## Background
Builders of packaging and assembly machines want to move products on many small carriers that start, stop and space themselves independently. We sell magnetic transport tracks to them from a catalogue and now need the curve: one 45-degree motor segment with both guide rails and one carrier. Eight segments close a circle. Our straight segments will be derived from it.

## Goals
- 200 mm of carrier travel on a path of 255 mm radius.
- For each carrier: 2.2 kg payload, 4 m/s, 120 N peak thrust and 35 N lasting.
- Carriers queue at 55 mm between centres, also on the curve.
- Stops repeat within 0.1 mm.
- A carrier comes off with a hand tool, without dismantling the track.
- Failed electronics can be exchanged without scrapping the segment.

## Constraints
- No drive electronics in a cabinet, and no cable to a carrier. The machine supplies 48 V DC, and 20 A must pass from segment to segment.
- Places are given along the end face from the arc's centre, then inward from it. The power bridge under each joint takes three round 3.5 mm contacts at 20 mm pitch, the middle one at 146/13 mm, with tips 8 mm above the base plate.
- The data bridge above seals round a 24 × 12 mm opening at 134/14.5 mm. It is screwed to M3 threads at 158/6.6 and 116/34 mm, 136 mm above the plate.
- Two-channel safe force off to IEC 61800-5-2.
- IP65, water and mild cleaners, 40 °C air.
- At most 150 mm above the base plate, and 15 mm below its top in front of its edge, which lies 245 mm from the arc's centre. M6 screws, reached from above. At most 7 kg complete.
- 3,000 a year, at a making cost of no more than €900.
- We have machining, sheet metal, coil winding and electronics assembly, and regular suppliers for castings, profiles, forgings, plastics, rubber, stampings, springs, heat treatment and coatings.

---

## What a loaded carrier does on the curve

1. **Load cases.** I allow 0.8 kg for the carrier, so 3 kg moves. At 4 m/s it turns at 15.7 rad/s, and with its mass about 270 mm from the centre it pulls outward with 3 × 15.7² × 0.27 = 200 N. The guide must hold that as well as the thrust.

## Pulling and holding with the same magnets

2. **Coils in the track, magnets on the carrier.** A chain can't move carriers independently, and a motor on each carrier needs power there. A passive carrier needs no cable.

3. **An iron core.** Ironless coils would give smooth thrust but no attraction. The carrier would then need rollers behind the rails, and couldn't be lifted off outward. Two magnets of 21 × 45 mm with a mean field of about 0.7 T pull with 0.7² × 0.00189 / (2 × 4π × 10⁻⁷) = 370 N. At worst, over a joint with warm magnets and the widest gap, I expect 255 N. That leaves 55 N at 4 m/s. The structure is sized for 420 N, at the narrowest gap.

4. **Twelve coils.** At 3.75° they are 16.7 mm apart on the path, so three span one 50 mm magnet period. Each tooth is 7 mm wide over its whole length, with open slots beside it, so that wound formers push on from the front. Each coil has 136 turns. I expect 40 V from a coil at 4 m/s, which equals 10 N/A. Three coils at 10.4 A then give 1.5 × 10 × 10.4 = 156 N, before saturation and poor positions take their share.

5. **The 48 V limit.** A coil of 1.4 ohm needs 14.6 V at 10.4 A. At 3 m/s that makes 30 + 14.6 = 45 V, but at 4 m/s 55 V. At the thermistors' limit of 120 °C the coil has 1.95 ohm and needs 20 V, so 48 V last only to (48 − 20) / 10 = 2.8 m/s. This winding gives less driving force above that, because fewer turns would need more than 10.4 A, and the winding connectors carry at most 10.5 A a pole.

## A guide that can be lifted off

6. **Two equal V rails, 108.5 mm apart.** V edges milled into the aluminium body would save two pieces, but would wear and couldn't be exchanged. The rails are hardened 42CrMo4, 8 mm thick, with 60° edges. One shape serves above and below.

7. **Four rollers.** The upper pair sets the height. The lower pair floats 0.25 mm each way, since four fixed grooves would fight any error in rail spacing. The 17 mm acetal rollers turn at about 5,600 rpm, each on two MR115 bearings. If yaw puts all 420 N on one upper and one lower roller, the lower one takes 420 × 57 / 108.5 = 221 N. That is 110 N for each of its bearings, against a static rating of roughly 280 N. The acetal isn't shown to hold: each flank of the groove presses with 221 / (2 × sin 30°) = 221 N on a line of 2.4 mm. Its creep at rest and its wear at 4 m/s are to be worked out, and may call for a harder tyre.

8. **A 50 mm carrier.** The rollers stand 33 mm apart, the most that this width allows. The arm narrows to 36 mm toward the arc's centre. The block's inner corners touch first, at 2 × atan(25 / 252.5) = 11.3°, or 50.3 mm on the path.

9. **Position.** Sixteen Hall sensors lie 9.1 mm apart under the top cover. Across a joint the distance is 17 mm, so one magnet would get lost there. Two magnets, 22.5 mm apart on the arm, keep one between two sensors.

## One sealed body for motor and electronics

10. **An extruded housing.** The electronics chamber runs straight through its height. A slice of hollow profile therefore brings most of the shape. Milling from solid would turn the chamber into chips. A cast body would need draft in a chamber 91 mm deep.

11. **A thin front.** A 0.3 mm stainless sheet covers the stator, and resin fills the space behind it. From magnet to iron there are, at the carrier's middle, 0.8 mm of running gap, 0.3 mm of sheet and 0.02 mm of play. A 1 mm cover would add more than half to that. The resin also carries heat to the housing: 3 A in one coil make 3² × 1.4 = 13 W cold, and 18 W at 120 °C. Every coil has a thermistor.

12. **Stacked boards.** A power board passes the 48 V from end to end. Two equal bridge boards drive six coils each, and a control board lies on top. A single bridge board design halves the variants. The weakest section of a power pin is its 2.2 mm tail, with 20 / 3.8 = 5.3 A/mm².

13. **Two ways to take the force off.** One channel blocks the gate drivers, and the other cuts their supply.

14. **Cables stay inside.** Two 16-core harnesses join the windings to the bridge boards, and an 8-core lead serves the sensors. None moves.

## Making 3,000 a year

- Housing: 6063 extrusion, sawn, drilled, milled, anodised. Milling adds the seats, stator channel, end recesses, window and sealing faces.
- Covers: die-cast A380 with drafted walls. Sealing faces are milled and threads tapped.
- Rails: laser-cut, milled, hardened, then ground where they bear or guide.
- Laminations: 89 per core, stamped from 0.5 mm M400-50A and bonded to 45 mm.
- Face sheet: laser-cut, rolled and folded.
- Formers and contact blocks: moulded PBT. Light pipes: moulded polycarbonate.
- Power pins: cold-headed brass, silver plated.
- Carrier body and arm: milled 6061. Magnet plate: steel, ground, since its thickness sets the air gap.
- Rollers and axles: turned.
- Cover gaskets: compression-moulded EPDM. Films, foams and felts: die-cut.
- Bought: N50M magnets, bearings, wire, resin, connectors, standoffs, dowels and screws.

## Assembly and service

1. Bond the core, add its clamp, push on the coils and solder the winding board.
2. Slide this stator in from the front, then dowel and screw it from below.
3. Bond the face sheet. Turn the housing over and pour resin through two gates, until it stands in two risers. The lower rail later hides all four holes.
4. Build power board and lower bridge board on the bottom cover, and screw that on.
5. Plug the lower harness, add the upper bridge board from above and plug its harness. Then add control board and sensor board, and plug the sensor lead.
6. Fit the top cover, then the rails, then the carrier from outside.

The two front base screws stay reachable through notches in the top cover, and the rear one stands outside it. Holes in the power board leave the contact blocks' screws open to a key, so that board and blocks come out as one.

## Check against the brief

- Travel: met, 200.3 mm against 200 mm, at 255 mm radius, with a segment joined at each end, since the carrier stands half on the next one there.
- Payload and speed: missed for 2.2 kg on the arm or centred 20 mm in front of the carrier, as both are limited to 3 m/s and less thrust. To be tested with 2.2 kg centred at the carrier's front face, where I expect only about 40 N of usable thrust at 4 m/s before a roller lifts. All three cases need more pull from the magnets: for 120 N of thrust even the last takes about 200 + 3 × 55 = 365 N over a joint, where I expect 255 N, and the others take more. Whether that fits below 150 mm is to be worked out, as it adds mass, roller load and coil voltage.
- Peak thrust of 120 N: missed in the last 5 mm before a joint, where I expect 110 N, when driving above about 3 m/s, or 2.8 m/s with hot coils, and with the full payload on the arm, 20 mm in front of the carrier or, from 3 m/s, at its front face. Elsewhere to be tested. For the first two, the coils need fewer turns, and bridges, harnesses and winding connectors a higher current; both values are still to be worked out.
- Lasting 35 N at 3 A: to be tested, in 40 °C air.
- Queue: met, 50.3 mm on the curve, where 55 mm are allowed.
- Repeatability: to be tested.
- Carrier removal: missed, as the hand tool is still to be designed. Nothing hooks behind the rails, but the tool must overcome up to 420 N, and more once the magnets pull harder. It must move the carrier off and on by a screw, so that the pull can't trap fingers. Where it bears on the track, and how it guides the carrier once the rollers have left the rails, is to be worked out.
- Exchange of electronics: met for five boards. Missed for the winding board, which has no active part and is potted with the stator. Will the buyer accept a new housing, stator and face sheet if it fails, with the other boards, the covers and the rails reused?
- No cabinet drive, no carrier cable: met.
- 48 V supply and both bridge interfaces: met in size. Heating at 20 A is to be tested.
- Safe force off: to be tested and certified to IEC 61800-5-2. There is no brake, so a carrier coasts when the force goes, and only magnets hold it. The guard is part of the machine, since only its builder knows the room that the payloads need. Our assembly instructions demand one round the track that stops a thrown carrier (3 × 4² / 2 = 24 J) and stays locked until all stand still. The longest coasting time, which they give for that lock, is to be measured.
- IP65: to be tested.
- Water and mild cleaners: not shown. The rails are only blackened, and cleaners can wash off the oil that the felts leave. They need a corrosion-resistant coating or a hardenable stainless steel, still to be chosen. The rollers' steel bearings have only shields, which let water in, and must become stainless ones with rubbing seals.
- Room: met, 136 mm of 150 mm above the plate and 9 mm of 15 mm below.
- Base screws: met, three M6 from above.
- Mass: met, 6.1 kg of 7 kg.
- Cost: not costed. The making cost at 3,000 a year must be worked out against €900 before release. The extrusion, the die-cast covers, the common rail and the common bridge board serve it.

None of these changes is in the model below yet. It can't be released before the removal tool, the magnets' pull, the winding, the rollers' material, the protection of rails and bearings, the cost and the buyer's answer on the winding board are settled.

design.py (build123d, millimetres) builds the pieces and their assembly, and ends with product, the parts list, where each made piece names the folder of its shop programs. Its other words: bodies: what moves as one, the first standing still; joins: how the copies of a body hold; joints: a tree, each at 0 in the pose drawn; cables: drawn only; order: each copy with the way it comes from, and how far; show: about six seconds of the product at work; stands: false if it is held, hung or bolted down; mounted: what a wall, door or bench holds; part_of: the larger machine; carries: the load of its use; yearly: how many are made in a year; spec: the ratings, loads, sizes and flows of such a product; drives: what moves each axis; tools: tool points with their payload. Part 1 of 3:

FILE: design.py
"""Curved 45 degree long-stator motor segment of a multi-carrier track, with both guide rails and one carrier.

Pieces are drawn about the arc's centre with +X through the middle of the arc, at their fitted height.
A place near an end face is (u, w): u along that face from the arc's centre, w inward from it.
"""
from functools import cache
from math import cos, radians, sin, sqrt, tan

from build123d import *


SIDES = (1, -1)
HALF = 22.5  # eight segments close a circle
PATH_R = 255
FACE_R = 250.5
HEIGHT = 136
LEAD_IN = 0.3  # chamfer on every locating hole
DOWEL_PLAY, DOWEL_ROOM = 0.03, 0.7  # dowels slip into reamed holes that are this much deeper, and retaining compound holds them
JOINT, RAIL_GAP, COVER_GAP = 0.1, 0.15, 0.4  # how far housing, rails and the cast covers stand back from the joint with the next segment

# Housing
STEP_R, FOOT_R, REAR_X = 220, 212, 94.7
LOW_SEAT_Z, HIGH_SEAT_Z = 8, 108.5
FLOOR_Z, DECK_Z = 21.5, 112.5  # the faces that the two covers seal on
WALL, CHAMBER_R, CHAMBER_FILLET = 6, 206, 3.5  # electronics chamber
BLOCK_U, BLOCK_W, BLOCK_FILLET = 192, 45, 16  # solid corners behind the end recesses
COLUMN_R, COLUMN_A, COLUMN_WALL_R, COLUMN_FOOT_R = 213.5, 13.6, 11.5, 6
TUBE_X, TUBE_R, TUBE_ROOT, TUBE_GAP = 88.4, 7, 10.5, 0.4
BASE_HOLE, M6_BORE, BASE_BORE_DEPTH = 6.6, 11, 6.5  # for ISO 4762 M6 screws into the base plate
BASE_PIN_A, BASE_PIN_DEPTH = 7, 6  # in the foot, for the base plate's two ISO 2338 4 mm locating pins
RECESS_U, RECESS_Z, RECESS_STEP, RECESS_BAND = 197.3, 80.5, 1.1, (37.8, 78.4)
RECESS_W = 22  # depth of the end recess
RECESS_FILLET = 2  # round upper corners
CHANNEL_Z, CORE_BACK_R, SHELF_R = (24, 92.5), 219, 228.6  # stator channel
WINDOW_X, WINDOW_W, WINDOW_Z, WINDOW_R = 194, 82, (76.6, 92), 6.2  # the winding board's way into the chamber
TUNNEL_W, TUNNEL_Z = 32, 97.6  # where its upper header passes under the channel's roof
SPRUE_R, SPRUE_A = 241, (-20.8, -7.8, 7.8, 20.8)  # above the lower rail: two gates for the resin, and a riser at each end
EARTH_Z, EARTH_SPRING, EARTH_HOLE = 18, (3.2, 4, 6), 4.5  # bore, outside and fitted length of the face sheet's earth spring
TOP_DOWEL_AT, TOP_DOWEL_OUT, LOW_DOWEL_AT, LOW_DOWEL_OUT, DOWEL_L = (215, 18), 2.2, (200.5, 27.5), 3, 8  # the covers' pilots

# Face sheet
SHEET_T, SHEET_Z, RETURN_U, BOND = 0.3, (12.5, 103.5), 214, 0.1
SHEET_CORNER = 1  # corners of the returns follow the cutter of their rebate

# Rails
RAIL_T, RAIL_TIP, RAIL_FLANK, RAIL_EASE = 8, 2.8, 30, 0.5
RAIL_SCREW_R, RAIL_SCREW_A, RAIL_BORE_DEPTH = 236.5, (-15.6, 0, 15.6), 5.3
RAIL_PILOT = 6.1  # the middle hole fits its screw, and places the rail along the arc

# Top cover
FLANGE_Z, ROOF_Z, ROOF_T = 116.5, 132.7, 3
HOOD_R, HOOD_X, HOOD_W, HOOD_DRAFT, HOOD_NOTCH_R = 188.3, 97.6, 1.4, 5, 6.8
EDGE_DRAFT, CORE_DRAFT = 1.2, 3  # flange edges lean out of the die
NOTCH_W = 11.4
SCREW_W, SCREW_FRONT_R, SCREW_REAR_U, SCREW_LOW_U, SINK_D = 4.6, 215.5, 105.8, 193, 7.2
REAR_RELIEF_R, LOW_RELIEF_R = 10.5, 7.5  # the chamber's wall swells round the screws
PORT_AT, PORT_SIZE, PORT_DEPTH = (134, 14.5), (24, 12), 4.5
PORT_WINDOW, WELL_Z, PORT_SCREW_U = (17.4, 5.9), 125.5, 16.4  # floor of the data port, and its connector's screws
LAND_U, LAND_W, LAND_DEPTH = 153.5, 29.5, 0.7
PAD_SIZE, PAD_RISE = (34, 21), 0.5
BRIDGE_BOSSES, BOSS_D, BOSS_BLEND = ((158, 6.6), (116, 34)), 7.8, 0.4
LABEL_X, LABEL_SIZE, LABEL_T = 153, (25, 46), 0.25
LAMP_X, LAMP_PITCH, LAMP_D, LAMP_BOSS_Z = 157.6, 10, 3, 127.5
PIPE_D, PIPE_LIFT = 2.85, 2  # room for sealant round a light pipe; its foot over the board

# Gaskets of both covers
GROOVE_OUT, GROOVE_W, GROOVE_DEPTH, GASKET_W, GASKET_T = 2.7, 2.6, 1.5, 1.6, 2
NUBS, NUB_D, NUB_H = 14, 2.9, 1.2  # they keep the top gasket in its groove while the cover is fitted

# Bottom cover and power contacts
UNDER_Z, PAN_Z, BELLY_Z, LOW_GAP = 15.5, 18.5, 0.5, 0.5
BELLY = ((95.6, 20.8), (103.8, 20.4), (119.4, 15), (193.4, 45.3), (201, 30))  # half the outline
BELLY_WALL, BELLY_ROOM = 3, ((102, 18.2), (119.4, 12), (191.5, 41.5), (198, 29.5))
PEDESTAL_X, PEDESTAL_SIZE, THERMAL_SIZE, THERMAL_T, THERMAL_GAP, THERMAL_SEAT = 140, (22, 18), (16, 12), 2, 1.6, 0.8
PIN_AT, PIN_PITCH, PIN_D, PIN_TIP_Z = (146, 13), 20, 3.5, 8
SPIGOT_D, SLEEVE_D, BAR_Z, BAR_T, BAR_SIZE = 6, 10.4, 26, 2, (51, 11)  # contact block
ORING_CORD, ORING_SEAT, TAIL_D, PIN_COLLAR_D, PIN_BOND = 1.5, (9.7, 1.15), 2.2, 5, (0.05, 0.17)

# Stator
COILS, LAMINATIONS, LAMINATION_T, CORE_Z = 12, 89, 0.5, 33
CORE_H, STACK_PLAY = 45, 0.4  # the coated sheets are stacked to this height within half a sheet, soaked in adhesive and cured in a press
TOOTH_W, TOOTH_ROOT = 7, 229
CORE_HOLE_R, CORE_SCREW_TEETH, CORE_DOWEL_TEETH, CORE_HEAD_Z = 224.5, (1, 4, 7, 10), (0, 11), 12.2
CORE_SCREW_HOLE, CORE_DOWEL_HOLE = 4.4, 4.12
CLAMP_T, FORMER_WALL, FORMER_PLAY, FORMER_LENGTH, FORMER_DRAFT = 4, 0.8, 0.08, 20.6, 0.5
WIRE_D, LAYERS, COIL_OHMS, LINER_T = 0.55, 4, 1.4, 0.19  # the wire with its enamel
LEDGE_X, LEDGE_W, LEDGE_Z = 226.3, 6.4, (82.3, 85)  # on each former, for its two terminal pins
LEAD_X, LEAD_Y, LEAD_D, LEAD_Z, LEAD_HOLE, WRAP_D = 227.6, 2, 0.8, (82.9, 89.4), 1.2, 1.8
WINDING_BOARD_Z, WINDING_BOARD_R, TONGUE_X, TONGUE_W, TONGUE_HEADER_Y = 86.4, (220.4, 249.4), 198, 79, 25
PTC_X, PTC_PITCH, PTC_BEAD, PTC_HOLE = 241, 2.5, (2.4, 3.8, 2.4), 0.8
DAM_X, DAM_T, DAM_SQUEEZE = 211.5, 3, (0.5, 1.4)  # at its sides; above and below

# Boards
BOARD_T, POWER_BOARD_Z, STANDOFF_L, STUD_L = 1.6, 31, (22, 30, 22), 6
BOARD_GAP, SENSOR_GAP = 1.5, 0.5  # to the chamber's extruded wall, which strays by 1; to its milled mouth
POWER_FRONT, BRIDGE_FRONT, CONTROL_FRONT, ACCESS_D = 196, 189, 167, 6.4
POSTS = [(x, s * y) for x, y in ((111.5, 25), (168, 57)) for s in SIDES]
STACK_X, STACK_ROWS, HEADER_PITCH, STACK_BODY, STACK_WIPE = 107.5, 13, 2.54, (8.5, 16.5, 2.5), 4.3
CELL_PITCH, COIL_SOCKET, SENSOR_SOCKET_X, SIGNAL_SOCKET_X, SENSOR_SOCKET_Y = 17, (182.5, 3), 174.5, 163, 36
SENSOR_R, SENSORS, SENSOR_SPAN, SENSOR_BOARD_R = 195.5, 16, 40, 186
SENSOR_FIX_R, SENSOR_SCREW_A, SENSOR_DOWEL_A, SENSOR_DOWEL_DEPTH = 201.4, 17.3, 19.6, 6.5
DATA_ROWS, DATA_PITCH, DATA_BODY, DATA_FLANGE_T = 8, 2, (17, 5.5), 2
RECEPTACLE_SIZE, DATA_WIPE, DATA_FLOAT = (19, 7.5, 7), 3.5, 1.5  # the board stack's height may stray by DATA_FLOAT each way
PORT_GASKET_SIZE, PORT_GASKET_T, PORT_GASKET_GAP = (26, 15.5), 2, 1.3

CARRIER_A = -16.5
CARRIER_W, CARRIER_H, CARRIER_TOP = 50, 143, 134
BODY_X, WEB_T, BODY_CHAMFER, BODY_INSET = (252.5, 276), 6.8, 1, 8  # the block ends BODY_INSET short of each rail's middle
AIR_GAP, MAGNET_SIZE, MAGNET_BOND, POLE_PITCH = 0.8, (3, 21, 45), 0.05, 25
PLATE_SIZE, PLATE_SCREW_Z, PLATE_SINK_D = (7.5, 49, 67), 28, 9.2
ROLLER_D, ROLLER_W, ROLLER_REACH, ROLLER_PLAY = 17, 14, 5.8, 0.02  # REACH: from a roller's axis to the rail's tip
ROLLER_FLANK, ROLLER_MOUTH, ROLLER_EDGE, ROLLER_BORE, ROLLER_PRESS = 2.1, 8.6, 1, 8, 0.06
BEARING_SIZE, BEARING_LAND, ROLLER_WASHER = (5, 11, 4), 6.9, (3.2, 6.8, 1)  # MR115ZZ
AXLE_COLLAR_D, AXLE_SPIGOT_D, AXLE_SPIGOT, AXLE_SEAT, AXLE_BORE = 7.4, 6, 2.8, 3.5, 3.2
AXLE_CHAMFER = (AXLE_COLLAR_D - ROLLER_WASHER[1]) / 2  # leaves the collar a face as wide as the washer and the spacer
AXLE_FLOAT = 0.25  # of the lower rollers, each way: it takes up the scatter of the rails' and rollers' spacing
ARM_X, ARM_TIP_W, ARM_T, ARM_RIB, ARM_RIB_W, ARM_RIBS_X = 190, 36, 5, 3, 10, (224, 243)
ARM_FIX_X, ARM_SCREW_Y, ARM_DOWEL_Y, ARM_DOWEL_DEPTH, ARM_BORE, KEY_HOLE, TIP_HOLE = 272.3, 18.5, 7, 7, (6, 3.2), 8, 5
FINGER_Z, FINGER_SIZE, ENCODER_MAGNET = 118, (11, 33), (8, 5)
ENCODER_SPAN = 22.5  # two and a half sensor pitches between the two magnets: at a joint, one of them still stands between two sensors
FELT_T, FELT_SLOT_W, FELT_SLOT_X, FELT_SLOT_DEPTH, FELT_SQUEEZE = 6, 5.4, (256, 268.6), 7, 0.9  # a straight rail lies 0.5 further off
OIL_X, OIL_INSET, WICK_SIZE = 266.5, 6.5, (5, 16)
SIDE_HOLE_X, SIDE_HOLE_Z, SIDE_SPOT, FRONT_HOLE_Y, FRONT_HOLE_Z = 268, (44, 72), (8, 1), 12, (30, 58, 86)

# Worked out from the sizes above
RAIL_Z = (LOW_SEAT_Z - RAIL_T / 2, HIGH_SEAT_Z + RAIL_T / 2)
DOWEL_HOLE, SMALL_DOWEL_HOLE = 4 + DOWEL_PLAY, 3 + DOWEL_PLAY
CORE_MID = CORE_Z + CORE_H / 2
TOOTH_A = [(k + 0.5) * 2 * HALF / COILS - HALF for k in range(COILS)]
WINDING_T = LAYERS * WIRE_D
FORMER_TUBE = (TOOTH_W + 2 * (FORMER_PLAY + FORMER_WALL) + 0.4, CORE_H + 2 * (STACK_PLAY + FORMER_WALL) + 0.4)
COIL_SIZE = (FORMER_TUBE[0] + 2 * WINDING_T, FORMER_TUBE[1] + 2 * WINDING_T)
COIL_TOP = CORE_MID + COIL_SIZE[1] / 2
STACK_Z = [POWER_BOARD_Z + k * BOARD_T + sum(STANDOFF_L[:k]) for k in range(4)]
CELL_Y = [(k - 2.5) * CELL_PITCH for k in range(COILS // 2)]
LAMP_Y = [(k - 1.5) * LAMP_PITCH for k in range(4)]
PORT_SEAT_Z = WELL_Z - PORT_GASKET_GAP
BODY_Z = (RAIL_Z[0] + BODY_INSET, RAIL_Z[1] - BODY_INSET)
ARM_Z = CARRIER_TOP - ARM_T - ARM_RIB
WEB_X = BODY_X[1] - WEB_T / 2
PLATE_X = FACE_R + AIR_GAP + MAGNET_SIZE[0] + MAGNET_BOND
ROLLER_Y = (CARRIER_W - ROLLER_D) / 2  # as far apart as carriers that touch allow
ROLLER_X = sqrt((PATH_R + ROLLER_REACH + ROLLER_PLAY) ** 2 - ROLLER_Y**2)
LOW, HIGH = (Align.CENTER, Align.CENTER, Align.MIN), (Align.CENTER, Align.CENTER, Align.MAX)


def polar(r, a):
    return r * cos(radians(a)), r * sin(radians(a))


def at_end(u, w, side=1):
    c, s = polar(1, HALF)
    return u * c + w * s, side * (u * s - w * c)


def end_spot(u, w, side, z=0):
    """A place near an end face, with its X along that face."""
    return Location((*at_end(u, w, side), z), (0, 0, side * HALF))


def end_plane(side):
    """The end face, with x = u and y = z."""
    return Plane((0, 0, 0), x_dir=polar(1, side * HALF), z_dir=(*polar(1, side * HALF - 90), 0))


def level(z):
    return Plane.XY.offset(z)


def grid(rows, columns, pitch):
    return [((i - (rows - 1) / 2) * pitch, (j - (columns - 1) / 2) * pitch) for i in range(rows) for j in range(columns)]


COLUMNS = [polar(COLUMN_R, s * COLUMN_A) for s in SIDES]
BASE_PINS = [polar((FOOT_R + STEP_R) / 2, s * BASE_PIN_A) for s in SIDES]
REAR_SCREWS = [at_end(SCREW_REAR_U, SCREW_W, s) for s in SIDES]
TOP_SCREWS = [(SCREW_FRONT_R, 0), *[at_end(SCREW_FRONT_R, SCREW_W, s) for s in SIDES], *REAR_SCREWS]
LOW_SCREWS = [*[at_end(SCREW_LOW_U, SCREW_W, s) for s in SIDES], *REAR_SCREWS]
RAIL_SCREWS = [polar(RAIL_SCREW_R, a) for a in RAIL_SCREW_A]
CORE_SCREWS = [polar(CORE_HOLE_R, TOOTH_A[k]) for k in CORE_SCREW_TEETH]
CORE_DOWELS = [polar(CORE_HOLE_R, TOOTH_A[k]) for k in CORE_DOWEL_TEETH]
SENSOR_SCREWS = [polar(SENSOR_FIX_R, s * SENSOR_SCREW_A) for s in SIDES]
SENSOR_DOWELS = [polar(SENSOR_FIX_R, s * SENSOR_DOWEL_A) for s in SIDES]
TOP_DOWELS = [polar(TOP_DOWEL_AT[0], s * TOP_DOWEL_AT[1]) for s in SIDES]
LOW_DOWELS = [at_end(*LOW_DOWEL_AT, s) for s in SIDES]
SPRUES = [polar(SPRUE_R, a) for a in SPRUE_A]
PORT_SCREWS = [at_end(PORT_AT[0] + k * PORT_SCREW_U, PORT_AT[1], s) for s in SIDES for k in SIDES]
BOSSES = [at_end(*b, s) for b in BRIDGE_BOSSES for s in SIDES]
PINS = [at_end(PIN_AT[0] + k * PIN_PITCH, PIN_AT[1], s) for s in SIDES for k in (1, 0, -1)]
BAR_SCREWS = [at_end(PIN_AT[0] + k * PIN_PITCH / 2, PIN_AT[1], s) for s in SIDES for k in SIDES]
ROLLERS = [(ROLLER_X, s * ROLLER_Y) for s in SIDES]
ARM_SCREWS = [(ARM_FIX_X, s * ARM_SCREW_Y) for s in SIDES]
ARM_DOWELS = [(ARM_FIX_X, s * ARM_DOWEL_Y) for s in SIDES]
ARM_HOLES = [(x, s * (ARM_TIP_W / 2 - 4)) for x in (2 * ARM_RIBS_X[0] - ARM_RIBS_X[1], *ARM_RIBS_X) for s in SIDES]
STACK_PINS = grid(2, STACK_ROWS, HEADER_PITCH)
DATA_PINS = grid(DATA_ROWS, 2, DATA_PITCH)

# JST PH: poles, pitch, pin, socket depth, width and height, mated height
SENSOR_CONNECTOR = (8, 2, 0.5, 4.5, 17.9, 6, 8)

# Molex Micro-Fit 3.0 with 2 x 8 poles: headers 43045-1612 (upright) and 43045-1600 (lying), plug 43025-1600
FIT_COLUMNS, FIT_PITCH, FIT_PIN, FIT_HOLE = 8, 3, 0.64, 1.02
FIT_BODY, FIT_NOSE, FIT_PLUG, FIT_RAMP = (7.4, 28.15, 9.9), (5.6, 23.6, 6.3), (6.85, 24.85, 7.7), 1.4
FIT_POLES = grid(2, FIT_COLUMNS, FIT_PITCH)  # the row under the latch comes first; six coils, then thermistors and the board's place
FIT_PEGS = [(-2.44, s * 13.5) for s in SIDES]  # upright header
LYING_PADS_X, LYING_PEGS, LYING_PEG_D = 10.42, [(4.6, s * 8.35) for s in SIDES], 3  # from its mouth

# Blind tapped holes: thread, length of full thread, drilled depth
RAIL_TAP, COVER_TAP, SENSOR_TAP, BOSS_TAP, POST_TAP = (6, 11, 12.8), (3, 7.5, 8.5), (3, 7.4, 8.4), (3, 6.5, 7.5), (3, 7, 8)
ROLLER_TAP, ARM_TAP, PLATE_TAP, TOOL_TAP, OIL_TAP = (3, 11, 12), (3, 8.5, 9.5), (4, 9.8, 11), (5, 7, 8.5), (6, 8, CARRIER_W / 2)
PORT_TAP = (2.5, 4.8, 5.7)
PITCH = {2.5: 0.45, 3: 0.5, 4: 0.7, 5: 0.8, 6: 1}


# ---------------------------------------------------------------- outlines


@cache
def wedge(front, rear, inset=0):
    """An arc in front, flat behind, and set in from both end faces."""
    u_front, u_rear = sqrt(front**2 - inset**2), (rear - inset * sin(radians(HALF))) / cos(radians(HALF))
    with BuildSketch() as plan:
        with BuildLine():
            Polyline(at_end(u_front, inset), at_end(u_rear, inset), at_end(u_rear, inset, -1), at_end(u_front, inset, -1))
            ThreePointArc(at_end(u_front, inset, -1), (front, 0), at_end(u_front, inset))
        make_face()
    return plan.sketch


@cache
def band(inner, outer, inset=0):
    with BuildSketch() as plan:
        add(wedge(outer, REAR_X, inset))
        add(wedge(inner, REAR_X - 10, inset - 5), mode=Mode.SUBTRACT)
    return plan.sketch


def corners(sketch):
    """The vertices at which an outline breaks."""
    def heading(edge, v):
        return edge.tangent_at(0 if (edge @ 0 - Vector(v)).length < 1e-4 else 1)
    found = []
    for v in sketch.vertices():
        meet = [e for e in sketch.edges() if min((e @ t - Vector(v)).length for t in (0, 1)) < 1e-4]
        if len(meet) == 2 and heading(meet[0], v).cross(heading(meet[1], v)).length > 0.02:
            found.append(v)
    return found


def grown(outline, amount):
    """A smooth outline of lines and arcs, moved outward by amount."""
    face = outline.face()
    with BuildSketch() as plan:
        with BuildLine():
            for edge in face.edges():
                normals = [edge.tangent_at(t).cross(Vector(0, 0, 1)) for t in (0, 0.5, 1)]
                way = -amount if face.is_inside(edge @ 0.5 + normals[1] * 0.05) else amount
                a, middle, b = (edge @ t + n * way for t, n in zip((0, 0.5, 1), normals))
                Line(a, b) if edge.geom_type == GeomType.LINE else ThreePointArc(a, middle, b)
        make_face()
    return plan.sketch


@cache
def opening(top=False):
    """The electronics chamber; at the top it also takes in the sensor board's ledges."""
    with BuildSketch() as plan:
        add(wedge(CHAMBER_R, REAR_X + WALL, WALL))
        with Locations(*[Location(p, 180) for p in REAR_SCREWS]):
            Circle(REAR_RELIEF_R, mode=Mode.SUBTRACT)
        if top:
            with Locations(*COLUMNS):
                Circle(COLUMN_WALL_R, mode=Mode.SUBTRACT)
        else:
            with Locations(*[end_spot(BLOCK_U + 30, 0, s) for s in SIDES]):
                RectangleRounded(60, 2 * BLOCK_W, BLOCK_FILLET, mode=Mode.SUBTRACT)
            with Locations(*LOW_SCREWS[:2]):
                Circle(LOW_RELIEF_R, mode=Mode.SUBTRACT)
        fillet(corners(plan), CHAMBER_FILLET)
    return plan.sketch


@cache
def seal_path(top, width):
    outer, inner = (grown(opening(top), GROOVE_OUT + s * width / 2) for s in SIDES)
    with BuildSketch() as plan:
        add(outer)
        add(inner, mode=Mode.SUBTRACT)
    return plan.sketch


@cache
def tube_plan():
    """The screw tube on the rear wall."""
    with BuildSketch() as plan:
        with BuildLine():
            round_end = CenterArc((TUBE_X, 0), TUBE_R, 115, 130)
            Polyline(round_end @ 1, (REAR_X, -TUBE_ROOT), (REAR_X, TUBE_ROOT), round_end @ 0)
        make_face()
    return plan.sketch


@cache
def underside(gap=0, inset=-8, rear=REAR_X - TUBE_GAP):
    """All that is cut away for the bottom cover, between the foot and the screw tube."""
    with BuildSketch() as plan:
        add(wedge(FOOT_R - gap, rear, inset))
        with Locations(*COLUMNS):
            Circle(COLUMN_FOOT_R + gap, mode=Mode.SUBTRACT)
        fillet([v for v in corners(plan) if min((Vector(v) - Vector(c)).length for c in COLUMNS) < COLUMN_FOOT_R + 1], COLUMN_FOOT_R - gap)
    return plan.sketch


@cache
def recess_profile():
    """The end recess as seen on the end face: u across, z up."""
    low, high = RECESS_BAND
    deep = RECESS_U - RECESS_STEP
    with BuildSketch() as profile:
        Polygon((FOOT_R, -5), (FOOT_R, RECESS_Z), (RECESS_U, RECESS_Z), (RECESS_U, high), (deep, high - RECESS_STEP),
                (deep, low + RECESS_STEP), (RECESS_U, low), (RECESS_U, -5), align=None)
        fillet(profile.vertices().group_by(Axis.Y)[-1], RECESS_FILLET)
    return profile.sketch


@cache
def return_profile(play=0):
    with BuildSketch() as profile:
        with Locations((RETURN_U - play, sum(SHEET_Z) / 2)):
            RectangleRounded(50, SHEET_Z[1] - SHEET_Z[0] + 2 * play, SHEET_CORNER + play, align=(Align.MIN, Align.CENTER))
    return profile.sketch


@cache
def window_profile(wider=0, higher=0):
    """The winding board's window as seen from the front: y across, z up."""
    with BuildSketch() as profile:
        for width, top in ((WINDOW_W, WINDOW_Z[1]), (TUNNEL_W, TUNNEL_Z)):
            with Locations((-WINDOW_W / 2 - wider, WINDOW_Z[0] - higher)):
                RectangleRounded(width + 2 * wider, top - WINDOW_Z[0] + 2 * higher, WINDOW_R + higher, align=Align.MIN)
    return profile.sketch


def blind_tap(size, thread, depth):
    """A tapped hole from z = 0 down, at the major diameter as far as the thread goes."""
    core = (size - PITCH[size]) / 2
    with BuildPart() as hole:
        with BuildSketch(Plane.XZ):
            Polygon((0, 0), (0, -depth - core * tan(radians(20))), (core, -depth), (core, -thread), (size / 2, -thread), (size / 2, 0), align=None)
        revolve(axis=Axis.Z)
    return hole.part


def locating_hole(d, depth):
    """A plain hole from z = 0 down, with its lead-in."""
    with BuildPart() as hole:
        Cylinder(d / 2, depth, align=HIGH)
        Cone(d / 2, d / 2 + LEAD_IN, LEAD_IN, align=HIGH)
    return hole.part


def edges_at(builder, z):
    return builder.edges().filter_by(lambda e: abs(e.center().Z - z) < 0.01)


def down(points, z):
    return [Location((*p, z)) for p in points]


def up(points, z):
    return [Location((*p, z), (180, 0, 0)) for p in points]


# ---------------------------------------------------------------- housing, rails and face sheet


EARTH_SEAT = Location((FACE_R - SHEET_T - EARTH_SPRING[2], 0, EARTH_Z), (0, 90, 0))


def make_housing():
    rebate = SHEET_T + BOND
    with BuildPart() as housing:
        with BuildSketch():
            add(wedge(FACE_R, REAR_X, JOINT))
            add(tube_plan())
            add(opening(), mode=Mode.SUBTRACT)
            with Locations(*COLUMNS, (TUBE_X, 0)):
                Circle(BASE_HOLE / 2, mode=Mode.SUBTRACT)
        extrude(amount=DECK_Z)
        # rail seats, the bottom cover's face and the sensor board's ledges
        seat = band(STEP_R, FACE_R + 5, -5)
        extrude(seat, LOW_SEAT_Z, dir=(0, 0, 1), mode=Mode.SUBTRACT)
        extrude(level(HIGH_SEAT_Z) * seat, DECK_Z, dir=(0, 0, 1), mode=Mode.SUBTRACT)
        extrude(underside(), FLOOR_Z, dir=(0, 0, 1), mode=Mode.SUBTRACT)
        extrude(level(HIGH_SEAT_Z) * opening(True), DECK_Z, dir=(0, 0, 1), mode=Mode.SUBTRACT)
        # stator channel with the core's shelf, and the face sheet's rebate
        for r, z0, z1 in ((CORE_BACK_R, CORE_Z, CHANNEL_Z[1]), (SHELF_R, CHANNEL_Z[0], CORE_Z), (FACE_R - rebate, SHEET_Z[0] - BOND, SHEET_Z[1] + BOND)):
            extrude(level(z0) * band(r, FACE_R + 5, -5), z1 - z0, dir=(0, 0, 1), mode=Mode.SUBTRACT)
        for side in SIDES:
            extrude(end_plane(side) * return_profile(BOND), JOINT + rebate, both=True, mode=Mode.SUBTRACT)
            extrude(end_plane(side) * recess_profile(), RECESS_W, both=True, mode=Mode.SUBTRACT)
        extrude(Plane.YZ.offset(WINDOW_X) * window_profile(), PATH_R - WINDOW_X, dir=(1, 0, 0), mode=Mode.SUBTRACT)
        with Locations(*down(SPRUES, 0)):
            Cylinder(BASE_HOLE / 2, CHANNEL_Z[0], align=LOW, mode=Mode.SUBTRACT)
        with Locations(EARTH_SEAT):
            Cylinder(EARTH_HOLE / 2, EARTH_SPRING[2], align=LOW, mode=Mode.SUBTRACT)
        with Locations(*down([*COLUMNS, (TUBE_X, 0)], DECK_Z)):
            Cylinder(M6_BORE / 2, BASE_BORE_DEPTH, align=HIGH, mode=Mode.SUBTRACT)
        with Locations(*down(CORE_SCREWS, 0)):
            Cylinder(4, CORE_HEAD_Z, align=LOW, mode=Mode.SUBTRACT)
            Cylinder(2.25, CORE_Z, align=LOW, mode=Mode.SUBTRACT)
        with Locations(*up(CORE_DOWELS, LOW_SEAT_Z)):
            add(locating_hole(DOWEL_HOLE, CORE_Z - LOW_SEAT_Z), mode=Mode.SUBTRACT)
        with Locations(*up(BASE_PINS, 0)):
            add(locating_hole(DOWEL_HOLE, BASE_PIN_DEPTH), mode=Mode.SUBTRACT)
        with Locations(*down(SENSOR_DOWELS, HIGH_SEAT_Z)):
            add(locating_hole(SMALL_DOWEL_HOLE, SENSOR_DOWEL_DEPTH), mode=Mode.SUBTRACT)
        for places, out in ((down(TOP_DOWELS, DECK_Z), TOP_DOWEL_OUT), (up(LOW_DOWELS, FLOOR_Z), LOW_DOWEL_OUT)):
            with Locations(*places):
                add(locating_hole(SMALL_DOWEL_HOLE, DOWEL_L - out + DOWEL_ROOM), mode=Mode.SUBTRACT)
        for tap, places in ((RAIL_TAP, down(RAIL_SCREWS, HIGH_SEAT_Z) + up(RAIL_SCREWS, LOW_SEAT_Z)),
                            (COVER_TAP, down(TOP_SCREWS, DECK_Z) + up(LOW_SCREWS, FLOOR_Z)), (SENSOR_TAP, down(SENSOR_SCREWS, HIGH_SEAT_Z))):
            hole = blind_tap(*tap)
            with Locations(*places):
                add(hole, mode=Mode.SUBTRACT)
    return housing.part


def rail_half_width(r):
    return RAIL_TIP / 2 + (PATH_R - r) * tan(radians(RAIL_FLANK))


RAIL_ROOT_R = PATH_R - (RAIL_T - RAIL_TIP) / 2 / tan(radians(RAIL_FLANK))


def make_rail():
    """One rail serves above and below. Its middle lies at z = 0, its counterbores open upward."""
    t = RAIL_T / 2
    with BuildPart() as rail:
        with BuildSketch(end_plane(-1)):
            Polygon((STEP_R + RAIL_EASE, -t), (RAIL_ROOT_R, -t), (PATH_R, -RAIL_TIP / 2), (PATH_R, RAIL_TIP / 2), (RAIL_ROOT_R, t),
                    (STEP_R, t), (STEP_R, RAIL_EASE - t), align=None)
        revolve(axis=Axis.Z, revolution_arc=2 * HALF)
        for side in SIDES:
            split(bisect_by=end_plane(side).offset(side * RAIL_GAP), keep=Keep.TOP if side > 0 else Keep.BOTTOM)
        for place, d in zip(down(RAIL_SCREWS, t), (BASE_HOLE, RAIL_PILOT, BASE_HOLE)):
            with Locations(place):
                CounterBoreHole(d / 2, M6_BORE / 2, RAIL_BORE_DEPTH, RAIL_T)
    return rail.part


def make_face_sheet():
    with BuildPart() as sheet:
        with BuildSketch(level(SHEET_Z[0])):
            for inset, radius, mode in ((0, 2 * SHEET_T, Mode.ADD), (SHEET_T, SHEET_T, Mode.SUBTRACT)):
                with BuildSketch(mode=Mode.PRIVATE) as skin:
                    add(wedge(FACE_R - inset, REAR_X - inset, JOINT + inset))
                    fillet(skin.vertices().group_by(Axis.X)[-1], radius)
                add(skin.sketch, mode=mode)
            with Locations(*[end_spot(0, 0, s) for s in SIDES]):
                Rectangle(2 * RETURN_U, 10, mode=Mode.SUBTRACT)
        extrude(amount=SHEET_Z[1] - SHEET_Z[0])
        fillet(sheet.edges().filter_by(lambda e: abs(e.length - SHEET_T) < 0.01 and e.center().length < RETURN_U + SHEET_Z[1] / 4), SHEET_CORNER)
    return sheet.part


# ---------------------------------------------------------------- covers


@cache
def hood_plan(front, rear, inset, notch, radius=0):
    with BuildSketch() as plan:
        add(wedge(front, rear, inset))
        with Locations(*REAR_SCREWS):
            Circle(notch, mode=Mode.SUBTRACT)
        if radius:
            fillet(corners(plan), radius)
    return plan.sketch


@cache
def hood_room():
    """The hollow of the top cover, before wells and bosses."""
    with BuildPart() as room:
        extrude(level(DECK_Z) * hood_plan(HOOD_R - 4, REAR_X + WALL, WALL - 0.5, REAR_RELIEF_R, 2.8), ROOF_Z - ROOF_T - DECK_Z, dir=(0, 0, 1), taper=CORE_DRAFT)
        fillet(room.edges().group_by(Axis.Z)[-1], 1.2)
    return room.part


@cache
def flange_plan():
    """It stands back from the step too, so that the upper rail bears on the housing alone."""
    return wedge(STEP_R - COVER_GAP, REAR_X, COVER_GAP)


def bridge_boss():
    """From z = 0 on the roof, with a blend at its foot."""
    r, top = BOSS_D / 2, HEIGHT - ROOF_Z
    with BuildPart() as boss:
        with BuildSketch(Plane.XZ) as profile:
            Polygon((0, -1), (r + BOSS_BLEND, -1), (r + BOSS_BLEND, 0), (r - 0.05, 0), (r - 0.35, top), (0, top), align=None)
            fillet([v for v in profile.vertices() if 0 < v.X < r], BOSS_BLEND)
        revolve(axis=Axis.Z)
    return boss.part


@cache
def top_cover_casting():
    ceiling, land = ROOF_Z - ROOF_T, ROOF_Z - LAND_DEPTH
    ports, boss = [end_spot(*PORT_AT, s) for s in SIDES], bridge_boss()
    with BuildPart() as cover:
        with BuildSketch(level(DECK_Z)):
            add(flange_plan())
            with Locations(*[Location(polar(COLUMN_R + 10, s * COLUMN_A), s * COLUMN_A) for s in SIDES]):
                SlotCenterToCenter(20, NOTCH_W, mode=Mode.SUBTRACT)
        extrude(amount=FLANGE_Z - DECK_Z)
        draft(cover.faces().filter_by(lambda f: abs(f.normal_at().Z) < 0.01), level(DECK_Z), EDGE_DRAFT)
        extrude(level(FLANGE_Z) * hood_plan(HOOD_R, HOOD_X, HOOD_W, HOOD_NOTCH_R), ROOF_Z - FLANGE_Z, dir=(0, 0, 1), taper=HOOD_DRAFT)
        fillet(cover.edges().filter_by(lambda e: FLANGE_Z + 1 < e.center().Z < ROOF_Z - 1), 1.5)
        fillet(cover.edges().group_by(Axis.Z)[-1], 0.8)
        fillet(cover.faces().filter_by(Plane.XY).sort_by(Axis.Z)[1].inner_wires()[0].edges(), 0.8)
        # sunk lands with the raised pads that the data bridges seal on
        with BuildSketch(level(land)):
            with Locations(*[end_spot(LAND_U - 35, LAND_W - 20, s) for s in SIDES]):
                RectangleRounded(70, 40, 9)
        extrude(amount=LAND_DEPTH + 1, mode=Mode.SUBTRACT)
        with BuildSketch(level(land)):
            with Locations(*ports):
                RectangleRounded(*PAD_SIZE, 7)
        extrude(amount=PAD_RISE, taper=30)
        with Locations(*down(BOSSES, ROOF_Z)):
            add(boss)
        add(hood_room(), mode=Mode.SUBTRACT)
        # inside: port wells, thread bosses and the light pipes' rib
        with BuildSketch(level(ceiling + 0.5)):
            with Locations(*[end_spot(PORT_AT[0], PORT_AT[1] - 0.8, s) for s in SIDES]):
                RectangleRounded(PORT_SIZE[0] + 5.5, PORT_SIZE[1] + 7.1, 3)
        extrude(amount=ceiling + 0.5 - WELL_Z, dir=(0, 0, -1), taper=5)
        with Locations(*down(BOSSES, ceiling + 0.5)):
            Cone(3, 3.4, ceiling + 0.5 - WELL_Z - 0.5, align=HIGH)
        with BuildSketch(level(ceiling)):
            with Locations((LAMP_X, 0)):
                SlotCenterToCenter(3 * LAMP_PITCH, 6.4, rotation=90)
        extrude(amount=ceiling - LAMP_BOSS_Z, dir=(0, 0, -1), taper=6)
        fillet([e for wire in cover.faces().filter_by(lambda f: abs(f.center().Z - ceiling) < 0.01)[0].inner_wires() for e in wire.edges()], 0.8)
        with Locations(*down(PORT_SCREWS, ceiling + 0.5)):
            Cone(2.5, 3, ceiling + 0.5 - PORT_SEAT_Z, align=HIGH)
        with BuildSketch(level(land + PAD_RISE)):
            with Locations(*ports):
                RectangleRounded(*PORT_SIZE, 2.5)
        extrude(amount=PORT_DEPTH, dir=(0, 0, -1), taper=5, mode=Mode.SUBTRACT)
        fillet(edges_at(cover, land + PAD_RISE - PORT_DEPTH), 0.6)
        fillet([e for pad in cover.faces().filter_by(lambda f: abs(f.center().Z - land - PAD_RISE) < 0.01) for wire in pad.inner_wires() for e in wire.edges()], 0.4)
        with BuildSketch(level(WELL_Z)):
            with Locations(*ports):
                RectangleRounded(*PORT_WINDOW, 1)
        extrude(amount=ROOF_Z - WELL_Z, mode=Mode.SUBTRACT)
        extrude(level(DECK_Z) * seal_path(True, GROOVE_W), GROOVE_DEPTH, dir=(0, 0, 1), mode=Mode.SUBTRACT)
    return cover.part


def make_top_cover():
    hole, port_hole = blind_tap(*BOSS_TAP), blind_tap(*PORT_TAP)
    with BuildPart() as cover:
        add(top_cover_casting())
        with Locations(*down(TOP_SCREWS, FLANGE_Z)):
            CounterSinkHole(1.7, SINK_D / 2, FLANGE_Z - DECK_Z, 90)
        with Locations(*down(BOSSES, HEIGHT)):
            add(hole, mode=Mode.SUBTRACT)
        with Locations(*up(PORT_SCREWS, PORT_SEAT_Z)):
            add(port_hole, mode=Mode.SUBTRACT)
        with Locations(*up(TOP_DOWELS, DECK_Z)):
            add(locating_hole(SMALL_DOWEL_HOLE, TOP_DOWEL_OUT + DOWEL_ROOM), mode=Mode.SUBTRACT)
        with Locations(*[(LAMP_X, y, ROOF_Z) for y in LAMP_Y]):
            Hole(LAMP_D / 2, ROOF_Z - LAMP_BOSS_Z)
    return cover.part


@cache
def belly_plan(half, rear_radius):
    with BuildSketch() as plan:
        Polygon(*[(x, -y) for x, y in half], *half[::-1], align=None)
        fillet(plan.vertices().group_by(Axis.X)[0], rear_radius)
        fillet(corners(plan), 8)
    return plan.sketch


@cache
def bottom_cover_plan():
    with BuildSketch() as plan:
        add(underside(LOW_GAP, COVER_GAP, REAR_X))
        with Locations(*[end_spot(RECESS_U + LOW_GAP + 15, 0, s) for s in SIDES]):
            RectangleRounded(30, 2 * RECESS_W, 1, mode=Mode.SUBTRACT)
    return plan.sketch


@cache
def bottom_cover_casting():
    pedestal_z = POWER_BOARD_Z - THERMAL_GAP + THERMAL_SEAT
    with BuildPart() as cover:
        extrude(level(FLOOR_Z) * bottom_cover_plan(), FLOOR_Z - UNDER_Z, dir=(0, 0, -1))
        draft(cover.faces().filter_by(lambda f: abs(f.normal_at().Z) < 0.01), Plane((0, 0, FLOOR_Z), z_dir=(0, 0, -1)), EDGE_DRAFT)
        extrude(level(UNDER_Z) * belly_plan(BELLY, 1.8), UNDER_Z - BELLY_Z, dir=(0, 0, -1), taper=CORE_DRAFT)
        fillet(cover.faces().filter_by(Plane.XY).sort_by(Axis.Z)[1].inner_wires()[0].edges(), 0.5)
        # inside: the pan, the belly that the capacitors hang in, a cored pedestal and the posts
        extrude(level(FLOOR_Z) * opening(), FLOOR_Z - PAN_Z, dir=(0, 0, -1), taper=6, mode=Mode.SUBTRACT)
        fillet(edges_at(cover, PAN_Z), 0.5)
        extrude(level(PAN_Z) * belly_plan(BELLY_ROOM, 3), PAN_Z - BELLY_Z - BELLY_WALL, dir=(0, 0, -1), taper=CORE_DRAFT, mode=Mode.SUBTRACT)
        with BuildSketch(level(BELLY_Z + BELLY_WALL)):
            with Locations((PEDESTAL_X, 0)):
                RectangleRounded(*PEDESTAL_SIZE, 4.5)
        extrude(amount=pedestal_z - BELLY_Z - BELLY_WALL, taper=2.2)
        fillet(edges_at(cover, BELLY_Z + BELLY_WALL), 1)
        with BuildSketch(level(BELLY_Z)):
            with Locations((PEDESTAL_X, 0)):
                RectangleRounded(PEDESTAL_SIZE[0] - 5, PEDESTAL_SIZE[1] - 5, 2.5)
        extrude(amount=pedestal_z - THERMAL_SEAT - BELLY_Z - BELLY_WALL, taper=2.2, mode=Mode.SUBTRACT)
        with BuildSketch(level(pedestal_z)):
            with Locations((PEDESTAL_X, 0)):
                RectangleRounded(THERMAL_SIZE[0] + 0.6, THERMAL_SIZE[1] + 0.6, 2.5)
        extrude(amount=-THERMAL_SEAT, mode=Mode.SUBTRACT)
        for points, top in ((POSTS, POWER_BOARD_Z), (BAR_SCREWS, BAR_Z)):
            with Locations(*down(points, PAN_Z)):
                Cone(3.6, 3, top - PAN_Z, align=LOW)
        extrude(level(FLOOR_Z) * seal_path(False, GROOVE_W), GROOVE_DEPTH, dir=(0, 0, -1), mode=Mode.SUBTRACT)
    return cover.part


def make_bottom_cover():
    hole = blind_tap(*POST_TAP)
    with BuildPart() as cover:
        add(bottom_cover_casting())
        with Locations(*up(LOW_SCREWS, UNDER_Z)):
            CounterSinkHole(1.7, SINK_D / 2, FLOOR_Z - UNDER_Z, 90)
        with Locations(*down(POSTS, POWER_BOARD_Z), *down(BAR_SCREWS, BAR_Z)):
            add(hole, mode=Mode.SUBTRACT)
        with Locations(*down(LOW_DOWELS, FLOOR_Z)):
            add(locating_hole(SMALL_DOWEL_HOLE, LOW_DOWEL_OUT + DOWEL_ROOM), mode=Mode.SUBTRACT)
        with Locations(*down(PINS, PAN_Z)):
            Cylinder(ORING_SEAT[0] / 2, ORING_SEAT[1], align=HIGH, mode=Mode.SUBTRACT)
            Cylinder(SPIGOT_D / 2 + 0.15, PAN_Z - UNDER_Z, align=HIGH, mode=Mode.SUBTRACT)
    return cover.part


def gasket(top):
    """Drawn at its free height, from z = 0 up."""
    with BuildPart() as seal:
        extrude(seal_path(top, GASKET_W), GASKET_T, dir=(0, 0, 1))
    return seal.part


def make_top_gasket():
    path = grown(opening(True), GROOVE_OUT).face().outer_wire()
    with BuildPart() as seal:
        add(gasket(True))
        with Locations(*[path @ ((k + 0.5) / NUBS) + Vector(0, 0, GASKET_T) for k in range(NUBS)]):
            Cylinder(NUB_D / 2, NUB_H, align=HIGH)
    return seal.part


def make_bottom_gasket():
    return gasket(False)


def make_label():
    with BuildPart() as label:
        with BuildSketch():
            RectangleRounded(*LABEL_SIZE, 2.5)
            with Locations(*[(LAMP_X - LABEL_X, y) for y in LAMP_Y]):
                Circle(LAMP_D / 2 + 0.1, mode=Mode.SUBTRACT)
        extrude(amount=LABEL_T)
    return label.part


def make_power_pin():
    """Plug pin of the power bridge: a round tip, a shank, a collar that lies between block and board, and a solder tail."""
    r, bar_top = PIN_D / 2, BAR_Z + BAR_T
    with BuildPart() as pin:
        with BuildSketch(Plane.XZ):
            with BuildLine():
                RadiusArc((0, PIN_TIP_Z), (r, PIN_TIP_Z + r), -r)
                Polyline((r, PIN_TIP_Z + r), (r, bar_top), (PIN_COLLAR_D / 2, bar_top), (PIN_COLLAR_D / 2, POWER_BOARD_Z),
                         (TAIL_D / 2, POWER_BOARD_Z), (TAIL_D / 2, POWER_BOARD_Z + 2.7), (TAIL_D / 2 - 0.3, POWER_BOARD_Z + 3), (0, POWER_BOARD_Z + 3), (0, PIN_TIP_Z))
            make_face()
        revolve(axis=Axis.Z)
    return pin.part


def make_contact_block():
    """Insulator of three power pins, with X along the end face. They slip in and are sealed with epoxy over their whole seat"""
    pins, (narrow, wide) = [(k * PIN_PITCH, 0) for k in (-1, 0, 1)], (PIN_D / 2 + gap for gap in PIN_BOND)
    with BuildPart() as block:
        with BuildSketch(level(BAR_Z)):
            SlotOverall(*BAR_SIZE)
        extrude(amount=BAR_T)
        with Locations(*down(pins, PAN_Z)):
            Cone(SLEEVE_D / 2, SLEEVE_D / 2 + 0.2, BAR_Z - PAN_Z, align=LOW)
            Cone(SPIGOT_D / 2 - 0.06, SPIGOT_D / 2, PAN_Z - UNDER_Z, align=HIGH)
        with Locations(*down(pins, BAR_Z + BAR_T)):
            Cone(narrow, wide, BAR_Z + BAR_T - UNDER_Z, align=HIGH, mode=Mode.SUBTRACT)
            Cone(wide - 0.1, wide + LEAD_IN, LEAD_IN + 0.1, align=HIGH, mode=Mode.SUBTRACT)
        with Locations(*[(s * PIN_PITCH / 2, 0, BAR_Z + BAR_T) for s in SIDES]):
            Hole(1.7)
    return block.part


def make_thermal_pad():
    with BuildPart() as pad:
        with BuildSketch():
            RectangleRounded(*THERMAL_SIZE, 2.5)
        extrude(amount=THERMAL_T)
    return pad.part


def make_port_gasket():
    with BuildPart() as seal:
        with BuildSketch():
            RectangleRounded(*PORT_GASKET_SIZE, 2)
            RectangleRounded(*DATA_BODY, 0.8, mode=Mode.SUBTRACT)
        extrude(amount=PORT_GASKET_T)
    return seal.part


def make_light_pipe():
    """Set in the cover with clear sealant, from inside up to its collar; the foot stands just over the lamp"""
    r, foot, tip = PIPE_D / 2, STACK_Z[3] + BOARD_T + PIPE_LIFT, ROOF_Z + LABEL_T
    with BuildPart() as pipe:
        with BuildSketch(Plane.XZ):
            Polygon((0, foot), (r - 0.1, foot), (r, LAMP_BOSS_Z - 1.2), (r + 0.8, LAMP_BOSS_Z - 1.2), (r + 0.8, LAMP_BOSS_Z), (r, LAMP_BOSS_Z),
                    (r, tip - 0.2), (r - 0.1, tip), (0, tip), align=None)
        revolve(axis=Axis.Z)
    return pipe.part


# ---------------------------------------------------------------- stator


def teeth(height=0):
    return [Location((0, 0, height), (0, 0, a)) for a in TOOTH_A]


@cache
def core_plan(inset, tip):
    """Back iron and twelve fanned teeth, each on a flat seat for its former."""
    step = 2 * HALF / COILS
    with BuildSketch() as plan:
        Polygon((0, 0), *[polar(TOOTH_ROOT / cos(radians(step / 2)), k * step - HALF) for k in range(-1, COILS + 2)], align=None)
        with Locations(*teeth()):
            Rectangle(FACE_R + 1, TOOTH_W, align=(Align.MIN, Align.CENTER))
        add(band(CORE_BACK_R, tip, inset), mode=Mode.INTERSECT)
    return plan.sketch


def make_lamination():
    with BuildPart() as sheet:
        with BuildSketch():
            add(core_plan(JOINT + SHEET_T + 2 * BOND, FACE_R - SHEET_T - 0.02))
            with Locations(*CORE_SCREWS):
                Circle(CORE_SCREW_HOLE / 2, mode=Mode.SUBTRACT)
            with Locations(*CORE_DOWELS):
                Circle(CORE_DOWEL_HOLE / 2, mode=Mode.SUBTRACT)
        extrude(amount=LAMINATION_T)
    return sheet.part


@cache
def clamp_plan():
    return band(CORE_BACK_R + 0.6, SHELF_R + 0.2, 12)


def make_core_clamp():
    with BuildPart() as clamp:
        extrude(clamp_plan(), CLAMP_T, dir=(0, 0, 1))
        with Locations(*down(CORE_SCREWS, CLAMP_T)):
            Hole(2)  # M4
    return clamp.part


FLANGE_T = (FORMER_WALL + 0.05, FORMER_WALL + 0.2)  # at the edge and in the middle
FORMER_LOW, FORMER_HIGH = CORE_MID - COIL_SIZE[1] / 2 - 0.3, WINDING_BOARD_Z - 0.1  # up to the board's copper


def tooth_section(x):
    return Plane((x, 0, CORE_MID), x_dir=(0, 1, 0), z_dir=(1, 0, 0))


def make_coil_former():
    """The flanges rise to carry the winding board; their inner faces lean for the mould's slides. The wire ends pass a notch to the two pins that are moulded into the ledge."""
    half_w, (tube_w, tube_h) = COIL_SIZE[0] / 2, FORMER_TUBE
    with BuildPart() as former:
        with BuildSketch(level(FORMER_LOW)):
            for x, way in ((TOOTH_ROOT, 1), (TOOTH_ROOT + FORMER_LENGTH, -1)):
                outline = [(x, half_w), (x, -half_w), (x + way * FLANGE_T[0], -half_w), (x + way * FLANGE_T[1], 0), (x + way * FLANGE_T[0], half_w)]
                Polygon(*outline[::way], align=None)
        extrude(amount=FORMER_HIGH - FORMER_LOW)
        with BuildSketch(tooth_section(TOOTH_ROOT)) as tube:
            side = tube_h / 2 - 0.08
            Polygon((tube_w / 2, -side), (tube_w / 2, side), (0, tube_h / 2), (-tube_w / 2, side), (-tube_w / 2, -side), (0, -tube_h / 2), align=None)
            fillet([v for v in tube.vertices() if abs(v.X) > 1], 0.5)
        extrude(amount=FORMER_LENGTH)
        lean = FORMER_LENGTH * tan(radians(FORMER_DRAFT))
        for x, more in ((TOOTH_ROOT, lean), (TOOTH_ROOT + FORMER_LENGTH, 0)):
            with BuildSketch(tooth_section(x)):
                Rectangle(TOOTH_W + 2 * (FORMER_PLAY + more), CORE_H + 2 * (STACK_PLAY + more))
        loft(mode=Mode.SUBTRACT)
        with Locations((LEDGE_X, 0, LEDGE_Z[0])):
            Box(TOOTH_ROOT - LEDGE_X, LEDGE_W, LEDGE_Z[1] - LEDGE_Z[0], align=(Align.MIN, Align.CENTER, Align.MIN))
        with Locations((TOOTH_ROOT, 0, LEDGE_Z[1])):
            Box(3, LEDGE_W, 3, align=LOW, mode=Mode.SUBTRACT)
        with Locations(*[(LEAD_X, s * LEAD_Y, LEDGE_Z[1]) for s in SIDES]):
            Cylinder(LEAD_D / 2, LEDGE_Z[1] - LEAD_Z[0], align=HIGH, mode=Mode.SUBTRACT)
    return former.part

def make_coil():
    """136 turns of 0.5 mm enamelled copper wire in four plain layers; both ends are wrapped on the former's pins. Drawn as one body"""
    x, z = TOOTH_ROOT + FLANGE_T[1] + WIRE_D, LEDGE_Z[1] + WIRE_D
    with BuildPart() as coil:
        with BuildSketch(tooth_section(TOOTH_ROOT + FLANGE_T[1])):
            RectangleRounded(*COIL_SIZE, WINDING_T + 0.4)
            RectangleRounded(*FORMER_TUBE, 0.4, mode=Mode.SUBTRACT)
        extrude(amount=FORMER_LENGTH - 2 * FLANGE_T[1])
        for y in (-LEAD_Y, LEAD_Y):
            with Locations((x, y, COIL_TOP - WIRE_D)):
                Cylinder(WIRE_D / 2, z - COIL_TOP + 2 * WIRE_D, align=LOW)
            with Locations(Location((LEAD_X, y, z), (0, 90, 0))):
                Cylinder(WIRE_D / 2 - 0.03, x - LEAD_X, align=LOW)
            with Locations((LEAD_X, y, z)):
                Cylinder(WRAP_D / 2, 2 * WIRE_D)
                Cylinder(LEAD_D / 2 + 0.02, 2 * WIRE_D, mode=Mode.SUBTRACT)
    return coil.part


def make_end_liner():
    """Self-adhesive film on the outer side of each end coil, which parts it from the face sheet's return."""
    with BuildPart() as liner:
        with BuildSketch():
            RectangleRounded(FORMER_LENGTH, FORMER_HIGH - FORMER_LOW, 0.5)
        extrude(amount=LINER_T)
    return liner.part


LINERS = [Rot(0, 0, s * TOOTH_A[-1]) * Location((TOOTH_ROOT + FORMER_LENGTH / 2, s * COIL_SIZE[0] / 2, (FORMER_LOW + FORMER_HIGH) / 2), (-90 * s, 0, 0)) for s in (-1, 1)]


def make_window_seal():
    """A foam dam on the winding board's tongue, which keeps the resin from the headers and the chamber."""
    with BuildPart() as dam:
        with BuildSketch():
            add(window_profile(*DAM_SQUEEZE))
            with Locations((0, WINDING_BOARD_Z + BOARD_T / 2)):
                RectangleRounded(TONGUE_W - 0.2, BOARD_T - 0.1, 0.5, mode=Mode.SUBTRACT)
        extrude(amount=DAM_T)
    return dam.part


def turned(point, a):
    c, s = polar(1, a)
    return point[0] * c - point[1] * s, point[0] * s + point[1] * c


LEADS = [turned((LEAD_X, s * LEAD_Y), a) for a in TOOTH_A for s in (-1, 1)]
PTC_LEADS = [turned((PTC_X, s * PTC_PITCH / 2), a) for a in TOOTH_A for s in (-1, 1)]


@cache
def winding_board_plan():
    with BuildSketch() as plan:
        add(band(*WINDING_BOARD_R, 1.5))
        with Locations((TONGUE_X, 0)):
            RectangleRounded(35, TONGUE_W, 1.5, align=(Align.MIN, Align.CENTER))
        fillet(corners(plan), 1.5)
    return plan.sketch


def make_potting():
    """Heat-conducting resin: what the stator leaves free of the channel. It is poured under vacuum with the housing upside down, until it stands in both risers."""
    with BuildPart() as tooth:
        with BuildSketch(tooth_section(TOOTH_ROOT)):
            RectangleRounded(COIL_SIZE[0] + 0.04, COIL_SIZE[1] + 0.04, WINDING_T + 0.4)
        extrude(amount=FORMER_LENGTH)
        with Locations(*[(TOOTH_ROOT + x, 0, FORMER_LOW) for x in (FLANGE_T[1] / 2, FORMER_LENGTH - FLANGE_T[1] / 2)]):
            Box(FLANGE_T[1], COIL_SIZE[0] + 0.04, WINDING_BOARD_Z - FORMER_LOW, align=LOW)
        with Locations((LEDGE_X, 0, LEDGE_Z[0])):
            Box(TOOTH_ROOT - LEDGE_X, LEDGE_W, WINDING_BOARD_Z - LEDGE_Z[0], align=(Align.MIN, Align.CENTER, Align.MIN))
        with Locations((TOOTH_ROOT + FLANGE_T[1], 0, CORE_MID)):
            Box(2 * WIRE_D, 2 * (LEAD_Y + WIRE_D), WINDING_BOARD_Z - CORE_MID, align=(Align.MIN, Align.CENTER, Align.MIN))
        with Locations((PTC_X, 0, COIL_TOP)):
            Box(*PTC_BEAD, align=LOW)
        with Locations(*[(x, s * y, COIL_TOP + 1) for x, y in ((LEAD_X, LEAD_Y), (PTC_X, PTC_PITCH / 2)) for s in SIDES]):
            Cylinder(LEAD_D / 2 + 0.05, LEAD_Z[1] - COIL_TOP - 1, align=LOW)
    skin, liner = FACE_R - SHEET_T - 0.02, make_end_liner()
    with BuildPart() as resin:
        extrude(Plane.YZ.offset(DAM_X + DAM_T) * window_profile(), PATH_R - DAM_X, dir=(1, 0, 0))
        extrude(wedge(skin, REAR_X), DECK_Z, dir=(0, 0, 1), mode=Mode.INTERSECT)
        for r, z0, z1 in ((CORE_BACK_R, CORE_Z, CHANNEL_Z[1]), (SHELF_R, CHANNEL_Z[0], CORE_Z)):
            extrude(level(z0) * band(r, skin, JOINT + SHEET_T + BOND), z1 - z0, dir=(0, 0, 1))
        with Locations(*down(SPRUES, CHANNEL_Z[0])):
            Cylinder(BASE_HOLE / 2, CHANNEL_Z[0] - LOW_SEAT_Z - 2, align=HIGH)
        extrude(level(CORE_Z) * core_plan(0, FACE_R), CORE_H, dir=(0, 0, 1), mode=Mode.SUBTRACT)
        extrude(level(CORE_Z + CORE_H) * clamp_plan(), CLAMP_T, dir=(0, 0, 1), mode=Mode.SUBTRACT)
        extrude(level(WINDING_BOARD_Z) * winding_board_plan(), BOARD_T, dir=(0, 0, 1), mode=Mode.SUBTRACT)
        with Locations(*down(CORE_SCREWS, CORE_Z + CORE_H)):
            Cylinder(2.05, CLAMP_T + 0.25, align=LOW, mode=Mode.SUBTRACT)
        with Locations(*teeth()):
            add(tooth.part, mode=Mode.SUBTRACT)
        with Locations(*LINERS):
            add(liner, mode=Mode.SUBTRACT)
    return resin.part


# ---------------------------------------------------------------- boards


def bare_board(plan, holes):
    """holes: (diameter, places)."""
    with BuildPart() as board:
        with BuildSketch():
            add(plan)
            for d, places in holes:
                with Locations(*places):
                    Circle(d / 2, mode=Mode.SUBTRACT)
        extrude(amount=BOARD_T)
    return board.part


@cache
def stack_plan(front, ears=False):
    outline = grown(opening(), -BOARD_GAP)
    with BuildSketch() as plan:
        Rectangle(2 * front, 200)
        if ears:
            with Locations(*[(POSTS[2][0] - 10, s * (POSTS[2][1] + 4.5)) for s in SIDES]):
                RectangleRounded(28, 20, 2)
        add(outline, mode=Mode.INTERSECT)
    return plan.sketch


def poles(connector, x, y):
    return [(x + dx, y + dy) for dx, dy in grid(1, *connector[:2])]


STACK_HOLES = [(3.2, POSTS), (1, [(STACK_X + x, y) for x, y in STACK_PINS])]


def make_power_board():
    """The contact blocks' screws pass through it, so that board and blocks are soldered on the bench and come out as one."""
    return bare_board(stack_plan(POWER_FRONT), [*STACK_HOLES, (TAIL_D + 0.3, PINS), (ACCESS_D, BAR_SCREWS)])


def bridge_poles(places=FIT_POLES):
    return [(COIL_SOCKET[0] + x, COIL_SOCKET[1] + y) for x, y in places]


def tongue_poles(side):
    """In the order of FIT_POLES. The header at +y hangs under the tongue and serves the lower bridge board; the one at -y stands on it."""
    return [(TONGUE_X + LYING_PADS_X - x, side * (TONGUE_HEADER_Y - y)) for x, y in FIT_POLES]


def make_bridge_board():
    return bare_board(stack_plan(BRIDGE_FRONT), [*STACK_HOLES, (FIT_HOLE, bridge_poles(FIT_POLES + FIT_PEGS))])


def data_poles(side):
    return [at_end(PORT_AT[0] + du, PORT_AT[1] + dw, side) for du, dw in DATA_PINS]


def make_control_board():
    signal = poles(SENSOR_CONNECTOR, SIGNAL_SOCKET_X, SENSOR_SOCKET_Y)
    return bare_board(stack_plan(CONTROL_FRONT, True), [*STACK_HOLES, (0.8, signal + data_poles(1) + data_poles(-1))])


@cache
def sensor_board_plan():
    outline = grown(opening(True), -SENSOR_GAP)
    with BuildSketch() as plan:
        add(band(SENSOR_BOARD_R, FACE_R))
        with Locations((SENSOR_SOCKET_X - 4, SENSOR_SOCKET_Y - 2)):
            RectangleRounded(20, 28, 1.5, align=(Align.MIN, Align.CENTER))
        add(outline, mode=Mode.INTERSECT)
    return plan.sketch


def make_sensor_board():
    return bare_board(sensor_board_plan(), [(3.2, SENSOR_SCREWS), (3.1, SENSOR_DOWELS), (0.8, poles(SENSOR_CONNECTOR, SENSOR_SOCKET_X, SENSOR_SOCKET_Y))])


def make_winding_board():
    pegs = [(TONGUE_X + x, s * TONGUE_HEADER_Y + y) for s in SIDES for x, y in LYING_PEGS]
    return bare_board(winding_board_plan(), [(LEAD_HOLE, LEADS), (PTC_HOLE, PTC_LEADS), (FIT_HOLE, tongue_poles(1) + tongue_poles(-1)), (LYING_PEG_D, pegs)])
